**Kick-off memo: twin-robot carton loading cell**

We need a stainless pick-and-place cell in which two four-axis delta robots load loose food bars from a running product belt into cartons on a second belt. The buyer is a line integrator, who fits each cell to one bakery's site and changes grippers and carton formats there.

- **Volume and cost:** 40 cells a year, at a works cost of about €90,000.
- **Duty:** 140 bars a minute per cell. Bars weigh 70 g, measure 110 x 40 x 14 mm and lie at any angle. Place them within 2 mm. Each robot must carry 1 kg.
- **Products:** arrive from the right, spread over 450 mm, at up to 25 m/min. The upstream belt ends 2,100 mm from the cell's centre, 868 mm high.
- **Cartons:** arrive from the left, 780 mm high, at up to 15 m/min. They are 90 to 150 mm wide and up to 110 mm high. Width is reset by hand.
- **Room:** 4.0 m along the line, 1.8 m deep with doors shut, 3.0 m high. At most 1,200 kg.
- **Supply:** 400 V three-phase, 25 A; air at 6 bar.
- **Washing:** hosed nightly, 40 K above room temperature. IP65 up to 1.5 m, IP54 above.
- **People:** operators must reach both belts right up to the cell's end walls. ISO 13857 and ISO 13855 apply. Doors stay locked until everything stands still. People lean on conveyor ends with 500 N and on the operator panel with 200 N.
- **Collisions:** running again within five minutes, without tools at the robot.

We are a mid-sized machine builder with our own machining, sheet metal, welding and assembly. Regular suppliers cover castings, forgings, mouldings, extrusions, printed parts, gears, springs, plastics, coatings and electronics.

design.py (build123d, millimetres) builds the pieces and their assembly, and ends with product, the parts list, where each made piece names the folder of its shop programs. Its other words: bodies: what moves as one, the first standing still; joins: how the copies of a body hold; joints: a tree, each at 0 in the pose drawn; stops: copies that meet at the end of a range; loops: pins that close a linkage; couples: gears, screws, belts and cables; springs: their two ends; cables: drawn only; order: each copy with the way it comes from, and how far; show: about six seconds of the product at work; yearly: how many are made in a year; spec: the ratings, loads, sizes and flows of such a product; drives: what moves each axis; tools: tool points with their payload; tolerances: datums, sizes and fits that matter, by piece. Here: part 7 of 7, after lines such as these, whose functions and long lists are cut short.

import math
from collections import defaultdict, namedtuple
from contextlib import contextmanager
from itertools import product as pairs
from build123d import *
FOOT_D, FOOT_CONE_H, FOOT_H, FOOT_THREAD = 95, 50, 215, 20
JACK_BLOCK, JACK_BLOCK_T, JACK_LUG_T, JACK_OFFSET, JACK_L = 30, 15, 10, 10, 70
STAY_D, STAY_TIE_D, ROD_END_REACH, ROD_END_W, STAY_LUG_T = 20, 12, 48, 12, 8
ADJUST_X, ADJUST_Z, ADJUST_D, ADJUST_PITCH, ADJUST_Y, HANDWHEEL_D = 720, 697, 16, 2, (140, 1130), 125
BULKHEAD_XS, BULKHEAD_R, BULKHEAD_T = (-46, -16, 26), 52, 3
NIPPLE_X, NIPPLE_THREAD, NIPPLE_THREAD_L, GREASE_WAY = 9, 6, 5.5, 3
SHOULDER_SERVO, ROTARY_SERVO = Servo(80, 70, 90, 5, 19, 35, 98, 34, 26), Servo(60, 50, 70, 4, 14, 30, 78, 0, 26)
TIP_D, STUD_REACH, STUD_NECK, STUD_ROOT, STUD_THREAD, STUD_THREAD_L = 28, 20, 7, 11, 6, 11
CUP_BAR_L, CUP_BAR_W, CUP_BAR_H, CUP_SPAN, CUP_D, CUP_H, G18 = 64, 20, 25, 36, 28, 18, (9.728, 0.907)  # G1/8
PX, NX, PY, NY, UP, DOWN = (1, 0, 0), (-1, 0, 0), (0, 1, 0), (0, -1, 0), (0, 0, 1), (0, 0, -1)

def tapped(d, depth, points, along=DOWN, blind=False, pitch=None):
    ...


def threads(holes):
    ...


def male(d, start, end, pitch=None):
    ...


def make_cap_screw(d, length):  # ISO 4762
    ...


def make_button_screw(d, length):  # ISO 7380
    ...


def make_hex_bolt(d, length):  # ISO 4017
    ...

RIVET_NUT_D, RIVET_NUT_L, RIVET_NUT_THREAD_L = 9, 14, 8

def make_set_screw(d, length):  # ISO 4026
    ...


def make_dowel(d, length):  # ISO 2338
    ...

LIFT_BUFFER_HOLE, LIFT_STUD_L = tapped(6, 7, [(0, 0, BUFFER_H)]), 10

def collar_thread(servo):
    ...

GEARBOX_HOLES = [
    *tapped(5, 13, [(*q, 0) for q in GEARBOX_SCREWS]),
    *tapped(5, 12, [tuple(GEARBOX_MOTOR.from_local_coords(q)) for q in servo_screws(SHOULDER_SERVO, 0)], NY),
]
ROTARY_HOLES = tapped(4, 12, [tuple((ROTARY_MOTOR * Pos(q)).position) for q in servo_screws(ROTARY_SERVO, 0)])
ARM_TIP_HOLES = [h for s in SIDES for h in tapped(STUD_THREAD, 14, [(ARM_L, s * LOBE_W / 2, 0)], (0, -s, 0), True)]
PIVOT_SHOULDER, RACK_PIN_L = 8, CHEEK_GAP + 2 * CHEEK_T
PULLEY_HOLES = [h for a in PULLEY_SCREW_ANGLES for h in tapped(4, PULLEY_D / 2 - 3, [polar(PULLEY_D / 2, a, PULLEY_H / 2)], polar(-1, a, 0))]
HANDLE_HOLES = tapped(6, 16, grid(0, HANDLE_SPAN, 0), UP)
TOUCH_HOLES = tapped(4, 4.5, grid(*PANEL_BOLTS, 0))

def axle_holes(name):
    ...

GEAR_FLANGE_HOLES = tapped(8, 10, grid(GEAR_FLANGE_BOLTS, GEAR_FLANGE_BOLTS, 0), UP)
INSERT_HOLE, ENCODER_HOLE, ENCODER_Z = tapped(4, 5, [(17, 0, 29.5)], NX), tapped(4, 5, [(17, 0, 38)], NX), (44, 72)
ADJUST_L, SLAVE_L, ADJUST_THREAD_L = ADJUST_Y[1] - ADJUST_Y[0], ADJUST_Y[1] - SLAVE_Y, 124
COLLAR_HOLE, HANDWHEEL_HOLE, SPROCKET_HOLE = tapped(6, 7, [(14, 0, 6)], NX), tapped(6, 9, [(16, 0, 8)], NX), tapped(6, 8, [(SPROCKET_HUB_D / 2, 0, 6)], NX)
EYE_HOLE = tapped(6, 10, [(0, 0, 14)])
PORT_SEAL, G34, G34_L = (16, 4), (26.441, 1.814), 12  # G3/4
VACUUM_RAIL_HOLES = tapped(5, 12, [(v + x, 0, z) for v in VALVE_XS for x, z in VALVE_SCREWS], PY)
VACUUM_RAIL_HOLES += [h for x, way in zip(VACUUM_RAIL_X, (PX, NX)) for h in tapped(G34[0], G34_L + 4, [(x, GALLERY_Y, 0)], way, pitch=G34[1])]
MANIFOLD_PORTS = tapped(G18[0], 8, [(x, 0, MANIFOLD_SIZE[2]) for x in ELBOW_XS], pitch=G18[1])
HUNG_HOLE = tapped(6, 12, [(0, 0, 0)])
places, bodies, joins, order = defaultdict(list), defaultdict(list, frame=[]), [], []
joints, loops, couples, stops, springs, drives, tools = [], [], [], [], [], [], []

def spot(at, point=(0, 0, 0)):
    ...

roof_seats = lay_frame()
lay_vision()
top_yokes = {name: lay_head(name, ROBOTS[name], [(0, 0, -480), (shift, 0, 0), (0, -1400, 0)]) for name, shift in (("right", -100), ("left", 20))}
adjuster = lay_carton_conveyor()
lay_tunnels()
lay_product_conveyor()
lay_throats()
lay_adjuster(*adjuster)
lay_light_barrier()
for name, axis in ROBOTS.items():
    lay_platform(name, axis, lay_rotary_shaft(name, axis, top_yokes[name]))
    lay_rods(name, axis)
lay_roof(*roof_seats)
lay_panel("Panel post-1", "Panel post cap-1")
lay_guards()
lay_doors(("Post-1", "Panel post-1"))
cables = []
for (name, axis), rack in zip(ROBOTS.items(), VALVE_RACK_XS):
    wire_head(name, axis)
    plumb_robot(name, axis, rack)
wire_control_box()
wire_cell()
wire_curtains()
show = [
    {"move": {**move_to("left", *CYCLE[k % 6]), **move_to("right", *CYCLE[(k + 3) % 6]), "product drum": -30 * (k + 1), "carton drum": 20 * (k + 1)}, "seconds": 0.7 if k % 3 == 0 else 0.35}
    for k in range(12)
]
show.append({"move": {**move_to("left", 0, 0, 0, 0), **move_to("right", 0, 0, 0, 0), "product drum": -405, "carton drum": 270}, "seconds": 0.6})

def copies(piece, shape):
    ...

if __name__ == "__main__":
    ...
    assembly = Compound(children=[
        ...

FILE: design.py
        *copies("Button screw M4x8", make_button_screw(4, 8)),  # Button screw M4x8
        *copies("Button screw M6x10", make_button_screw(6, 10)),  # Button screw M6x10
        *copies("Button screw M6x14", make_button_screw(6, 14)),  # Button screw M6x14
        *copies("Button screw M6x16", make_button_screw(6, 16)),  # Button screw M6x16
        *copies("Button screw M6x20", make_button_screw(6, 20)),  # Button screw M6x20
        *copies("Button screw M6x25", make_button_screw(6, 25)),  # Button screw M6x25
        *copies("Button screw M8x16", make_button_screw(8, 16)),  # Button screw M8x16
        *copies("Cap screw M3x20", make_cap_screw(3, 20)),  # Cap screw M3x20
        *copies("Cap screw M3x25", make_cap_screw(3, 25)),  # Cap screw M3x25
        *copies("Cap screw M4x6", make_cap_screw(4, 6)),  # Cap screw M4x6
        *copies("Cap screw M4x8", make_cap_screw(4, 8)),  # Cap screw M4x8
        *copies("Cap screw M4x10", make_cap_screw(4, 10)),  # Cap screw M4x10
        *copies("Cap screw M4x12", make_cap_screw(4, 12)),  # Cap screw M4x12
        *copies("Cap screw M4x16", make_cap_screw(4, 16)),  # Cap screw M4x16
        *copies("Cap screw M4x25", make_cap_screw(4, 25)),  # Cap screw M4x25
        *copies("Cap screw M4x30", make_cap_screw(4, 30)),  # Cap screw M4x30
        *copies("Cap screw M4x45", make_cap_screw(4, 45)),  # Cap screw M4x45
        *copies("Cap screw M5x12", make_cap_screw(5, 12)),  # Cap screw M5x12
        *copies("Cap screw M5x16", make_cap_screw(5, 16)),  # Cap screw M5x16
        *copies("Cap screw M5x20", make_cap_screw(5, 20)),  # Cap screw M5x20
        *copies("Cap screw M5x25", make_cap_screw(5, 25)),  # Cap screw M5x25
        *copies("Cap screw M5x50", make_cap_screw(5, 50)),  # Cap screw M5x50
        *copies("Cap screw M5x55", make_cap_screw(5, 55)),  # Cap screw M5x55
        *copies("Cap screw M5x65", make_cap_screw(5, 65)),  # Cap screw M5x65
        *copies("Cap screw M6x35", make_cap_screw(6, 35)),  # Cap screw M6x35
        *copies("Cap screw M6x40", make_cap_screw(6, 40)),  # Cap screw M6x40
        *copies("Cap screw M8x35", make_cap_screw(8, 35)),  # Cap screw M8x35
        *copies("Cap screw M8x60", make_cap_screw(8, 60)),  # Cap screw M8x60
        *copies("Cap screw M12x300", make_cap_screw(12, 300)),  # Cap screw M12x300
        *copies("Dowel 3x10", make_dowel(3, 10)),  # Dowel 3x10
        *copies("Dowel 6x16", make_dowel(6, 16)),  # Dowel 6x16
        *copies("Dowel 6x32", make_dowel(6, 32)),  # Dowel 6x32
        *copies("Hex bolt M6x12", make_hex_bolt(6, 12)),  # Hex bolt M6x12
        *copies("Hex bolt M6x16", make_hex_bolt(6, 16)),  # Hex bolt M6x16
        *copies("Hex bolt M6x20", make_hex_bolt(6, 20)),  # Hex bolt M6x20
        *copies("Hex bolt M6x30", make_hex_bolt(6, 30)),  # Hex bolt M6x30
        *copies("Hex bolt M8x16", make_hex_bolt(8, 16)),  # Hex bolt M8x16
        *copies("Hex bolt M8x20", make_hex_bolt(8, 20)),  # Hex bolt M8x20
        *copies("Hex bolt M8x25", make_hex_bolt(8, 25)),  # Hex bolt M8x25
        *copies("Hex bolt M8x35", make_hex_bolt(8, 35)),  # Hex bolt M8x35
        *copies("Hex bolt M8x70", make_hex_bolt(8, JACK_L)),  # Hex bolt M8x70
        *copies("Hex bolt M10x35", make_hex_bolt(10, 35)),  # Hex bolt M10x35
        *copies("Set screw M4x4", make_set_screw(4, 4)),  # Set screw M4x4
        *copies("Set screw M4x5", make_set_screw(4, 5)),  # Set screw M4x5
        *copies("Set screw M5x10", make_set_screw(5, 10)),  # Set screw M5x10
        *copies("Set screw M6x6", make_set_screw(6, 6)),  # Set screw M6x6
        *copies("Set screw M6x8", make_set_screw(6, 8)),  # Set screw M6x8
        *copies("Set screw M8x12", make_set_screw(8, 12)),  # Set screw M8x12
    ])

STAINLESS, TURNING_STAINLESS, ALLOY, CASTING_ALLOY, ACETAL = "stainless steel 304", "stainless steel 303", "aluminium 6061-T6", "aluminium A356", "acetal (POM)"
CLINCH_STEEL = "stainless steel 420"  # hardened, the kind of nut that is sold for stainless sheet
STANDARDS = {"Cap screw": "ISO4762", "Button screw": "ISO7380", "Hex bolt": "ISO4017", "Set screw": "ISO4026", "Dowel": "ISO2338"}


def made(name, material=STAINLESS, finish="stainless steel", **more):  # sockets, tool plates and bridges are anodised black, not painted
    return {name: {"folder": name.lower().replace(" ", "_"), "material": material, "finish": finish, **more}}


def bought(name, grams=None, finish="stainless steel", material=None, **more):
    return {"bought": name, "finish": finish, **({"grams": grams} if grams else {}), **({"material": material} if material else {}), **more}


product = {
    "name": "Delta pick-and-place cell with two robots",
    "yearly": 40,
    "pieces": {
        **made("Post"),
        **made("Foot plate"),
        **made("Post cap"),
        **made("End beam"),
        **made("End rail"),
        **made("Crossbeam"),
        **made("Guard pad"),
        **made("Tab"),
        **made("Pane tab"),
        **made("Stay lug"),
        **made("Conveyor lug"),
        **made("Upright"),
        **made("Rail gusset"),
        **made("Sensor rod"),
        **made("Trestle"),
        **made("Hinge pad"),
        **made("Panel post"),
        **made("Panel post cap"),
        **made("Trestle leg"),
        **made("Panel pad"),
        **made("Camera lug"),
        **made("Long beam"),
        **made("Sill"),
        **made("Catch plate"),
        **made("Foot lock plate"),
        **made("Bearer"),
        **made("Head lug"),
        **made("Tower plate"),
        **made("Valve rack"),
        "Clinch nut M5": bought("CLINCH M5", material=CLINCH_STEEL),
        **made("Deck"),
        **made("Control front wall"),
        **made("Control rear wall"),
        "Foot": bought("hygienic levelling foot M20 x 165, stainless, 15 kN", 1100, material=STAINLESS, threads=male(FOOT_THREAD, FOOT_CONE_H + 20, FOOT_H)),
        "Camera": bought("industrial camera with lens, IP67, 24 V 4 W", 260, "black plastic", threads=threads(HUNG_HOLE)),
        "Light bar": bought("LED bar light 150, IP67, 24 V 8 W", 420, "aluminium", threads=threads(HUNG_HOLE)),
        **made("Base plate", ALLOY, "aluminium"),
        **made("Gear bracket", ALLOY, "aluminium"),
        "Gearbox case": bought("right-angle planetary gearbox 4:1, size 70, hollow shaft 14, 3 arcmin, food-grade grease", 1900, "aluminium", threads=threads(GEARBOX_HOLES)),
        "Gearbox output": bought("right-angle planetary gearbox 4:1, size 70, hollow shaft 14, 3 arcmin, food-grade grease", 400),
        "Gearbox input": bought("right-angle planetary gearbox 4:1, size 70, hollow shaft 14, 3 arcmin, food-grade grease", 200, threads=threads(collar_thread(SHOULDER_SERVO))),
        "Saddle bearing inner ring": bought("BEARING 6805"),
        "Saddle bearing outer ring": bought("BEARING 6805"),
        **made("Saddle", ALLOY, "aluminium"),
        "Grease nipple": bought("grease nipple DIN 71412 A M6, stainless", 3, material=TURNING_STAINLESS, threads=male(NIPPLE_THREAD, 0, -NIPPLE_THREAD_L)),
        **made("Pinion", "stainless steel 420"),
        "Pinion washer": bought("extra large washer ISO 7094 M8, 9 x 28 x 3, stainless", 13, material=STAINLESS),
        "Pinion key": bought("parallel key DIN 6885 A 5 x 5 x 22", 4),
        "Shoulder motor stator": bought("servomotor 750 W 400 V, flange 80, 2.4 N m, with 24 V brake and absolute encoder", 1800, "#2b2d2f paint"),
        "Shoulder motor rotor": bought("servomotor 750 W 400 V, flange 80, 2.4 N m, with 24 V brake and absolute encoder", 700),
        "Shoulder motor encoder": bought("servomotor 750 W 400 V, flange 80, 2.4 N m, with 24 V brake and absolute encoder", 150, "black plastic"),
        "Shoulder motor brake": bought("servomotor 750 W 400 V, flange 80, 2.4 N m, with 24 V brake and absolute encoder", 700, "#2b2d2f paint"),
        **made("Tub", CASTING_ALLOY, "#7f8683 paint"),
        **made("Stop rod"),
        "Stop cap": bought("push-on buffer cap for 8 mm rod, polyurethane", 2, "grey plastic", "TPU"),
        **made("Leg", CASTING_ALLOY, "#7f8683 paint"),
        **made("Pivot block", ALLOY, "aluminium"),
        **made("Upper arm", CASTING_ALLOY, "#6d7572 paint", threads=threads(ARM_TIP_HOLES)),
        "Pivot bearing inner ring": bought("flanged ball bearing F6900-2RS, stainless", 3),
        "Pivot bearing outer ring": bought("flanged ball bearing F6900-2RS, stainless", 8),
        **made("Ball stud", "stainless steel 420", threads=male(STUD_THREAD, -2, -STUD_THREAD_L)),
        "Pivot spacer": bought("shim ring pack 10 x 13.5 x 2, stainless", 1, material=STAINLESS),
        "Pivot screw": bought("shoulder screw ISO 7379 10 x 8, M8, stainless", 20, material=STAINLESS, threads=male(8, -PIVOT_SHOULDER, -PIVOT_SHOULDER - 13)),
        **made("Rack", "stainless steel 420"),
        "Rack bush": bought("dry plain bush 8 x 10 x 16", 1, "black plastic", ACETAL),
        **made("Rack buffer", "rubber NBR", "black rubber"),
        **made("Buffer cap"),
        "Lift buffer": bought("polyurethane buffer 25 x 20, 80 Shore A, with M6 stud and M6 nut", 26, "black rubber", threads=male(6, 0, -LIFT_STUD_L) + threads(LIFT_BUFFER_HOLE)),
        **made("Lift plate"),
        "Striker": bought("hardened dowel pin 6 m6 x 32, martensitic stainless", 7, material="stainless steel 420"),
        "Rack pin": bought("shoulder screw ISO 7379 8 x 30, M6, stainless", 20, material=STAINLESS, threads=male(6, -RACK_PIN_L, -RACK_PIN_L - 11)),
        "Washer M6": bought("ISO7089 M6", material=STAINLESS),
        "Lock nut M6": bought("ISO7040 M6", material=STAINLESS),
        **made("Pad shim"),
        **made("Rack pad", ALLOY, "aluminium"),
        "Track roller ring": bought("yoke track roller bearing NATR 6 PP, 6 x 19 x 12, sealed", 5),
        "Track roller": bought("yoke track roller bearing NATR 6 PP, 6 x 19 x 12, sealed", 15),
        **made("Rack wiper", ACETAL, "white plastic"),
        **made("Wiper felt", "felt", "felt"),
        **made("Bulkhead plate"),
        "Air union": bought("bulkhead union M8 for 6 x 4 tube", 6, "brass", threads=male(8, 0, -BULKHEAD_T - 4)),
        "Air union nut": bought("lock nut M8, 11 across flats", 1.6, "brass", threads=threads(tapped(8, 4, [(0, 0, 4)]))),
        "Air cap": bought("push-on cap 4, silicone", 0.1, "grey plastic", "silicone"),
        "Vacuum union": bought("bulkhead hose union M20 x 1.5 for hose of 10 mm bore", 70, material=STAINLESS, threads=male(20, 0, -BULKHEAD_T - 10, 1.5)),
        "Vacuum union nut": bought("lock nut M20 x 1.5", 12, material=STAINLESS, threads=threads(tapped(20, 8, [(0, 0, 8)], pitch=1.5))),
        "Vacuum cap": bought("push-on cap 10, silicone", 0.7, "grey plastic", "silicone"),
        "Rotary gearbox case": bought("planetary gearbox 5:1, size 54, square flange, food-grade grease", 600, "aluminium", threads=threads(ROTARY_HOLES)),
        "Rotary gearbox output": bought("planetary gearbox 5:1, size 54, square flange, food-grade grease", 130),
        "Rotary gearbox input": bought("planetary gearbox 5:1, size 54, square flange, food-grade grease", 130, threads=threads(collar_thread(ROTARY_SERVO))),
        "Cardan yoke": bought("universal joint DIN 808, bore 8, outside 18, stainless with dry bushes", 22),
        "Cardan cross": bought("universal joint DIN 808, bore 8, outside 18, stainless with dry bushes", 7),
        "Spring pin": bought("spring pin ISO 8752 3 x 18, stainless", 0.6, material="stainless spring steel 301"),
        "Rotary motor stator": bought("servomotor 200 W 400 V, flange 60, 0.64 N m, with absolute encoder", 650, "#2b2d2f paint"),
        "Rotary motor rotor": bought("servomotor 200 W 400 V, flange 60, 0.64 N m, with absolute encoder", 250),
        "Rotary motor encoder": bought("servomotor 200 W 400 V, flange 60, 0.64 N m, with absolute encoder", 100, "black plastic"),
        "Servo drive": bought("servo drive 400 V, 3 A, peak 9 A, with safe torque off and braking resistor", 1100, "#3b4046 paint"),
        "Board spacer": bought("spacer 3.2 x 6 x 10, polyamide", 0.3, "white plastic", "PA6"),
        **made("Brake board", "FR4", "green plastic"),
        "Earth lug": bought("ring terminal M6 for 6 mm2, tinned copper", 0.7, material="copper"),
        "Earth stud": bought("ISO4017 M6x10", material=STAINLESS),
        **made("Head front wall"),
        **made("Head rear wall"),
        **made("Hanger"),
        "Clinch nut M4": bought("CLINCH M4", material=CLINCH_STEEL),
        "Head connector": bought("heavy-duty connector size 10 B, modular, 400 V 16 A with 24 V, safety and bus contacts, keyed, with M40 side-entry hood and conduit enlarger", 520, "#9a9d9a paint"),
        "Filter fan": bought("filter fan 92 x 92, 24 V 3 W, 35 m3/h, IP54", 160, "#b8bbb8 plastic", "ABS"),
        "Outlet filter": bought("outlet filter 92 x 92, IP54", 60, "#b8bbb8 plastic", "ABS"),
        **made("Head lid"),
        **made("Lid gasket", "foam", "black rubber"),
        **made("Head shim"),
        "Slotted shim": bought("slotted shim pack for M6, 15 x 15 x 1.5, stainless", 2, material=STAINLESS),
        "Washer M8": bought("ISO7089 M8", material=STAINLESS),
        **made("Carton side"),
        **made("Carton bearing plate"),

        "Carton gearmotor": bought("right-angle geared motor 0.18 kW 400 V, 53 rpm, hollow shaft 25, flange mounted", 7000, "#8d8f7f paint", threads=threads(GEAR_FLANGE_HOLES)),
        "Carton gearmotor output": bought("right-angle geared motor 0.18 kW 400 V, 53 rpm, hollow shaft 25, flange mounted", 1200),
        **made("Carton drum shaft"),
        **made("Drum disc"),
        **made("Carton drum"),
        "Drum key": bought("parallel key DIN 6885 A 8 x 7 x 40, stainless", 17, material=STAINLESS),
        "Flange bearing": bought("hygienic flange bearing unit FL 205, sealed, for M10 bolts", 480),
        "Bearing insert": bought("hygienic flange bearing unit FL 205, sealed, for M10 bolts", 170, threads=threads(INSERT_HOLE)),
        "Lock nut M10": bought("ISO7040 M10", material=STAINLESS),
        **made("Carton bed"),
        **made("Carton fence"),
        "Tail roller axle": bought("stainless conveyor roller 120 x 193 with sealed bearings", 230, threads=threads(axle_holes("Tail roller"))),
        "Tail roller": bought("stainless conveyor roller 120 x 193 with sealed bearings", 1500),
        "Adjuster bush": bought("dry flanged bush 16 x 18 x 6", 1, "black plastic", ACETAL),
        **made("Guide rod"),
        **made("Carriage", ACETAL, "white plastic"),
        **made("Guide arm"),
        **made("Guide rail"),
        **made("Guide stop"),
        "Carton belt": bought("conveyor belt 170 wide, white polyurethane, spliced endless", 1400, "#f6f5ef plastic", "TPU"),
        **made("Bed"),
        **made("Side rail"),
        **made("Edge guide"),
        **made("Nip bar"),
        **made("Nose bed"),
        **made("Nose plate"),
        **made("Nose rib"),
        **made("Jack lug"),
        **made("Jack block"),
        **made("Nose cheek"),
        "Nut M8": bought("ISO4032 M8", material=STAINLESS),
        **made("Nose tie"),
        "Tension roller axle": bought("stainless conveyor roller 50 x 476 with sealed bearings", 500, threads=threads(axle_holes("Tension roller"))),
        "Tension roller": bought("stainless conveyor roller 50 x 476 with sealed bearings", 950),
        "Nose roller axle": bought("stainless nose roller 20 x 476 in four lengths on one axle, with sealed needle bearings", 280, threads=threads(axle_holes("Nose roller"))),
        "Nose roller": bought("stainless nose roller 20 x 476 in four lengths on one axle, with sealed needle bearings", 120),
        **made("Tie bar"),
        "Return roller axle": bought("stainless conveyor roller 30 x 488 with sealed bearings", 500, threads=threads(axle_holes("Return roller"))),
        "Return roller": bought("stainless conveyor roller 30 x 488 with sealed bearings", 550),
        **made("Bearing plate"),
        "Product gearmotor": bought("right-angle geared motor 0.37 kW 400 V, 80 rpm, hollow shaft 25, flange mounted", 11000, "#8d8f7f paint", threads=threads(GEAR_FLANGE_HOLES)),
        "Product gearmotor output": bought("right-angle geared motor 0.37 kW 400 V, 80 rpm, hollow shaft 25, flange mounted", 1200),
        **made("Drum shaft"),
        **made("Drum"),
        "Belt encoder": bought("hollow-shaft encoder 25, 24 V, 2048 pulses", 250, "black plastic"),
        "Belt encoder hub": bought("hollow-shaft encoder 25, 24 V, 2048 pulses", 120, threads=threads(ENCODER_HOLE)),
        **made("Nose stay"),
        **made("Nose stay tie"),
        "Thin nut M12": bought("ISO4035 M12", material=STAINLESS),
        "Rod end": bought("eye bolt DIN 444 M12 with 10 mm eye, stainless", 95, material=STAINLESS, threads=male(12, 20, ROD_END_REACH + 20)),
        **made("Drive stay"),
        **made("Drive stay tie"),
        "Cover spacer": bought("spacer 6.4 x 14 x 22, stainless", 21, material=STAINLESS),
        **made("Nose cover"),
        **made("Nose floor"),
        "Product belt": bought("conveyor belt 450 wide, white food-grade polyurethane, spliced endless", 5360, "#f6f5ef plastic", "TPU"),
        **made("Adjuster bracket"),
        "Set collar": bought("set collar DIN 705 A 16, stainless", 38, material=STAINLESS, threads=threads(COLLAR_HOLE)),
        **made("Adjuster spindle", TURNING_STAINLESS, threads=male(ADJUST_D, ADJUST_L, ADJUST_L - ADJUST_THREAD_L)),
        **made("Slave spindle", TURNING_STAINLESS, threads=male(ADJUST_D, SLAVE_L, SLAVE_L - ADJUST_THREAD_L)),
        "Sprocket": bought("sprocket 05B-1, 18 teeth, bore 16, stainless", 90, material=STAINLESS, threads=threads(SPROCKET_HOLE)),
        "Guide chain": bought("roller chain 05B-1, 348 links, stainless", 500, material=STAINLESS),
        "Position indicator": bought("digital position indicator, hollow shaft 16", 100, "#d92a1c plastic"),
        "Handwheel": bought("three-spoke handwheel 125, bore 16", 210, "black plastic", threads=threads(HANDWHEEL_HOLE)),
        **made("Cross clamp", ALLOY, "aluminium"),
        **made("Sensor arm"),
        "Photo eye": bought("through-beam light barrier head 24 V with rod holder", 90, "#b9c3cf plastic", threads=threads(EYE_HOLE)),
        **made("Shaft bar", ALLOY, "aluminium"),
        **made("Shaft sleeve", ACETAL, "white plastic"),
        **made("Shaft piston", ACETAL, "white plastic"),
        **made("Shaft tube", ALLOY, "aluminium"),
        **made("Shaft plug", ALLOY, "aluminium"),
        **made("Tool plate", ALLOY, "black paint"),
        "Stem bearing inner ring": bought("BEARING 6900"),
        "Stem bearing outer ring": bought("BEARING 6900"),
        "Bridge bearing inner ring": bought("BEARING 6901"),
        "Bridge bearing outer ring": bought("BEARING 6901"),
        **made("Stem bridge", ALLOY, "black paint"),
        **made("Tool stem", TURNING_STAINLESS),
        "Stem pulley": bought("toothed pulley HTD 5M, 18 teeth, one flange, bore 12", 17, "black paint", threads=threads(PULLEY_HOLES)),
        "Stem spacer": bought("shim ring 12 x 15 x 0.5, stainless", 0.25, material=STAINLESS),
        "Stem seal": bought("O-ring 8 x 1, food-grade EPDM", 0.03, "black rubber", "rubber EPDM"),
        **made("Vacuum inlet", ALLOY, "aluminium"),
        "Hose tail": bought("plug-in hose tail 8 for 10 mm hose, stainless", 7, material=STAINLESS),
        "Spindle bearing inner ring": bought("BEARING 688"),
        "Spindle bearing outer ring": bought("BEARING 688"),
        **made("Spindle", TURNING_STAINLESS),
        "Pillar": bought("spacer 4.3 x 8 x 24, aluminium", 2, "aluminium", ALLOY),
        **made("Platform", ALLOY, "aluminium"),
        "Spindle pulley": bought("toothed pulley HTD 5M, 18 teeth, one flange, bore 8", 17, "black paint", threads=threads(PULLEY_HOLES)),
        "Tool belt": bought("toothed belt HTD 180-5M-9, polyurethane", 5, "black rubber", "TPU"),
        **made("Cup bar", ALLOY, "white paint"),
        "Gripper seal": bought("O-ring 8 x 1.5, food-grade EPDM", 0.06, "black rubber", "rubber EPDM"),
        "Suction cup": bought("bellows suction cup 28, food-grade silicone, G1/8", 7, "#d0223c plastic", "silicone", threads=male(G18[0], 0, 6, G18[1])),
        "Rod tube": bought("carbon fibre tube 14 x 11, pultruded from 230 GPa fibre, cut to length", 56, "#23272a plastic", "carbon fibre"),
        **made("Socket", ALLOY, "#2f3436 paint"),
        **made("Liner", ACETAL, "black plastic"),
        "Spring anchor": bought("hardened dowel pin 3 m6 x 10, martensitic stainless", 0.55, material="stainless steel 420"),
        "Hose clip": bought("twin clip for 14 mm tube and hose, polyamide", 1.3, "black plastic", "PA6"),
        **made("Rod spring", STAINLESS),
        "Vacuum rail": bought("sub-base manifold for two G1/2 vacuum valves, ends G3/4, aluminium", 1500, "aluminium", threads=threads(VACUUM_RAIL_HOLES)),
        "Rail plug": bought("screw plug DIN 908 G3/4 with sealing ring", 75, "brass", threads=male(G34[0], 0, -G34_L, G34[1])),
        "Trunk tail": bought("hose tail G3/4 for 32 mm hose, with sealing ring and hose clamp", 190, "brass", threads=male(G34[0], 0, -G34_L, G34[1])),
        "Port seal": bought("O-ring 16 x 4, food-grade EPDM", 0.9, "black rubber", "rubber EPDM"),
        "Valve body": bought("3/2 vacuum valve G1/2, 24 V 5 W", 600, "#3fb8a8 paint"),
        "Valve cover": bought("3/2 vacuum valve G1/2, 24 V 5 W", 110, "brass"),
        "Valve coil": bought("3/2 vacuum valve G1/2, 24 V 5 W", 220, "black plastic"),
        "Manifold": bought("pilot and blow-off valve manifold 24 V with fieldbus inputs and vacuum switches", 900, "#efeee4 plastic", threads=threads(MANIFOLD_PORTS)),
        "Air fitting": bought("push-in fitting G1/8 for 6 mm tube", 9, "#2f7fd6 plastic", threads=male(G18[0], 0, -6, G18[1])),
        "Air tee": bought("air distributor tee on a stem, M8", 330, "brass", threads=male(8, 0, -17)),
        "Signal tower": bought("LED signal tower 36, 24 V 4 W", 420, "#f4f1e6 plastic", threads=male(16, 0, -16, 1.5)),
        "Lock nut M8": bought("ISO7040 M8", material=STAINLESS),
        "Tower nut": bought("ISO4035 M16x1.5", material=STAINLESS),
        "Regulator": bought("air filter regulator G1/4 with gauge and pressure switch", 550, "aluminium"),
        "Vacuum pump": bought("dry vacuum pump 40 m3/h in a sound hood, 400 V 1.1 kW", 34000, "#1d2a2b paint"),
        "Controller": bought("motion and vision controller, 24 axes, 24 V 60 W", 2400, "#b8bbb8 plastic"),
        "Power supply": bought("power supply 400 V to 24 V 20 A, six protected outputs", 1100, "#b8bbb8 plastic"),
        "Safety relay": bought("two-channel safety relay 24 V with monitored manual reset, door-request input, two light curtain inputs with a stop delay of 0.125 s, and delayed outputs, 15 ms", 300, "#b8bbb8 plastic"),
        "Branch breaker": bought("circuit breaker, three poles, 400 V 6 A", 350, "#b8bbb8 plastic"),
        "Head breaker": bought("circuit breaker, three poles, 400 V 20 A", 350, "#b8bbb8 plastic"),
        "Contactor": bought("contactor 400 V 25 A with overload trip, coil 24 V", 480, "#b8bbb8 plastic"),
        "Mains filter": bought("mains filter and circuit breaker 400 V 25 A", 1100, "#b8bbb8 plastic"),
        "Junction box": bought("terminal box with conduit entry and 10 A fuses, 400 V", 900, "#b8bbb8 plastic"),
        "Inverter": bought("frequency inverter 400 V 0.37 kW with safe torque off", 1000, "#b8bbb8 plastic"),
        "Vacuum filter": bought("vacuum filter with water trap and relief valve, G1 1/4", 3200, "chrome"),
        "Cable gland": bought("GLAND M16", finish="grey plastic"),
        "Gland nut": bought("gland lock nut M16 x 1.5, nickel-plated brass", 2.8, threads=threads(tapped(16, 3, [(0, 0, 3)], pitch=1.5))),
        "Mains socket": bought("keyed power socket M23, 400 V 25 A, five poles", 70, threads=male(22, 0, -16, 1)),
        "Button ring": bought("lock ring M22 x 1", 3, "black plastic", threads=threads(tapped(22, 6, [(0, 0, 6)], pitch=1))),
        "Beam plug": bought("blind grommet 22 for 4 mm sheet", 4, "black rubber", "rubber EPDM"),
        "Beam grommet": bought("sealing grommet 22 for 4 mm sheet and cables of 9, 5 and 5, IP66", 3, "black rubber", "rubber EPDM"),
        **made("Control lid"),
        **made("Control gasket", "foam", "black rubber"),
        "Cap plug": bought("blind grommet 50 for 4 mm sheet", 20, "black rubber", "rubber EPDM"),
        **made("Panel arm", ALLOY, "black paint"),
        **made("Panel case"),
        **made("Panel doubler"),
        **made("Panel rim"),
        "Drain plug": bought("snap-in drain and vent plug 12 for 2 mm sheet, IP66", 1, "grey plastic", "rubber EPDM"),
        "Case grommet": bought("sealing grommet 22 for 2 mm sheet and cables of 9, 5 and 5, IP66", 2, "black rubber", "rubber EPDM"),
        "Touch panel": bought("15 inch touch panel, 24 V 35 W, with gasketed IP65 front", 4600, "#f7f7f8 plastic", threads=threads(TOUCH_HOLES)),
        "Screen": bought("15 inch touch panel, 24 V 35 W, with gasketed IP65 front", 250, "#c9d0e6 plastic"),
        "Push button": bought("push button 22, stainless, 24 V", 45, threads=male(22, 0, -16, 1)),
        "Door button": bought("push button 22 for door request, stainless, 24 V", 45, threads=male(22, 0, -16, 1)),
        "Start button": bought("illuminated push button 22, green, 24 V", 35, "#25b33a plastic", threads=male(22, 0, -16, 1)),
        "Stop button": bought("push button 22, red, 24 V", 35, "#c8141e plastic", threads=male(22, 0, -16, 1)),
        "Key switch": bought("key switch 22 for reset, blue, 24 V", 55, "#1f62d0 plastic", threads=male(22, 0, -16, 1)),
        "Stop collar": bought("emergency stop collar 60, yellow", 5, "#f7dc14 plastic"),
        "Emergency stop": bought("emergency stop button 22, two channels", 70, "#e0202a plastic", threads=male(22, 0, -16, 1)),
        **made("Panel back"),
        **made("Panel gasket", "foam", "black rubber"),
        **made("Upper guard", "PC", "clear"),
        **made("Infeed guard", "PC", "clear"),
        **made("Middle guard", "PC", "clear"),
        **made("Lower guard", "PC", "clear"),
        **made("Rear guard", "PC", "clear"),
        **made("Lower rear guard", "PC", "clear"),
        "Pane bush": bought("shouldered bush for M6 in 8 mm sheet, shank 10, flange 25 with bonded silicone washer, stainless", 8, material=STAINLESS),
        "Long pane bush": bought("shouldered bush for M6 in 12 mm sheet, shank 10, flange 25 with bonded silicone washer, stainless", 9.5, material=STAINLESS),
        "Pane sleeve": bought("spacer 6.4 x 10 x 8.4, stainless", 3, material=STAINLESS),
        "Door catch": bought("magnetic door catch 40 N", 25, "grey plastic"),
        "Door sensor": bought("coded safety sensor 24 V, two channels", 25, "#e0342c plastic"),
        "Interlock": bought("coded safety interlock 24 V, two channels, with spring-locked bolt and release solenoid", 360, "#e0342c plastic"),
        "Interlock bolt": bought("coded safety interlock 24 V, two channels, with spring-locked bolt and release solenoid", 20),
        "Foot lock": bought("slim guard lock 24 V 8 W, two channels, with spring-locked side bolt and release solenoid, IP69K", 330),
        "Foot lock bolt": bought("slim guard lock 24 V 8 W, two channels, with spring-locked side bolt and release solenoid, IP69K", 20),
        **made("Hinge tube"),
        **made("Hinge pin"),
        **made("Door stop"),
        **made("Door pane", "PC", "clear"),
        **made("Door stile", "stainless steel 430"),
        **made("Lock stile", "stainless steel 430"),
        **made("Lock tongue"),
        "Rivet nut": bought("blind rivet nut M6, small countersunk head, stainless", 3.5, material=STAINLESS, threads=threads(tapped(6, RIVET_NUT_THREAD_L, [(0, 0, -RIVET_NUT_L)], UP))),
        **made("Door lap"),
        **made("Door shoe"),
        **made("Handle plate"),
        "Handle": bought("stainless bar handle 20 x 290, centres 260", 380, material=STAINLESS, threads=threads(HANDLE_HOLES)),
        "Hinge shim": bought("shim ring pack 12 x 18 x 2, stainless", 2, material=STAINLESS),
        **made("Hinge block"),
        "Hinge bush": bought("dry flanged bush 12 x 14 x 17", 1, "black plastic", ACETAL),
        "Interlock tag": bought("passive coded tag with a socket for the locking bolt", 60, "black plastic"),
        "Door tag": bought("passive coded tag, self-adhesive", 18, "grey plastic"),
        **made("Throat bar"),
        **made("Product throat", "PC", "clear"),
        "Throat bush": bought("shouldered bush for M6 in 20 mm sheet, shank 10, flange 25 with bonded silicone washer, stainless", 12.5, material=STAINLESS),
        **made("Entry tunnel", "PET", "clear"),
        **made("Exit tunnel", "PET", "clear"),
        **made("Tunnel sill"),
        **made("Guide shutter"),
        "Curtain sender": bought("safety light curtain type 4, sender, 14 mm resolution, field 135, 24 V 2 W, IP67, keyed plug", 150, "aluminium"),
        "Curtain receiver": bought("safety light curtain type 4, receiver, 14 mm resolution, field 135, 10 ms, partial muting by carton outline, 24 V 3 W, IP67, keyed plugs", 160, "aluminium"),
        **{name: bought(f"{STANDARDS[kind]} {size}", material=STAINLESS) for name in places for kind, _, size in [name.rpartition(" ")] if kind in STANDARDS},
    },
    "bodies": dict(bodies),
    "joins": joins,
    "joints": joints,
    "stops": stops,
    "loops": loops,
    "couples": couples,
    "springs": springs,
    "drives": drives,
    "tools": tools,
    "cables": cables,
    "order": order,
    "show": show,
    "tolerances": {"together": [["Base plate", "Tub"]]},  # centred on their bores and clamped, they are drilled and reamed for their two dowels, and stay a pair
    "spec": {
        "grams": 1000000,
        "volts": 400,
        "ip": 54,  # over 1.5 m, where the heads have filters, gaskets and the racks' wipers; IP65 below
        # a vacuum of 0.7 bar, not a pressure
        "flows": [{"of": "air", "bar": 0.7, "in": spot(cup, (0, 0, -2)), "out": spot(tail, (0, 0, 14)), "bore": 4} for cup, tail in zip(places["Suction cup"][::2], places["Hose tail"])],
    },
}
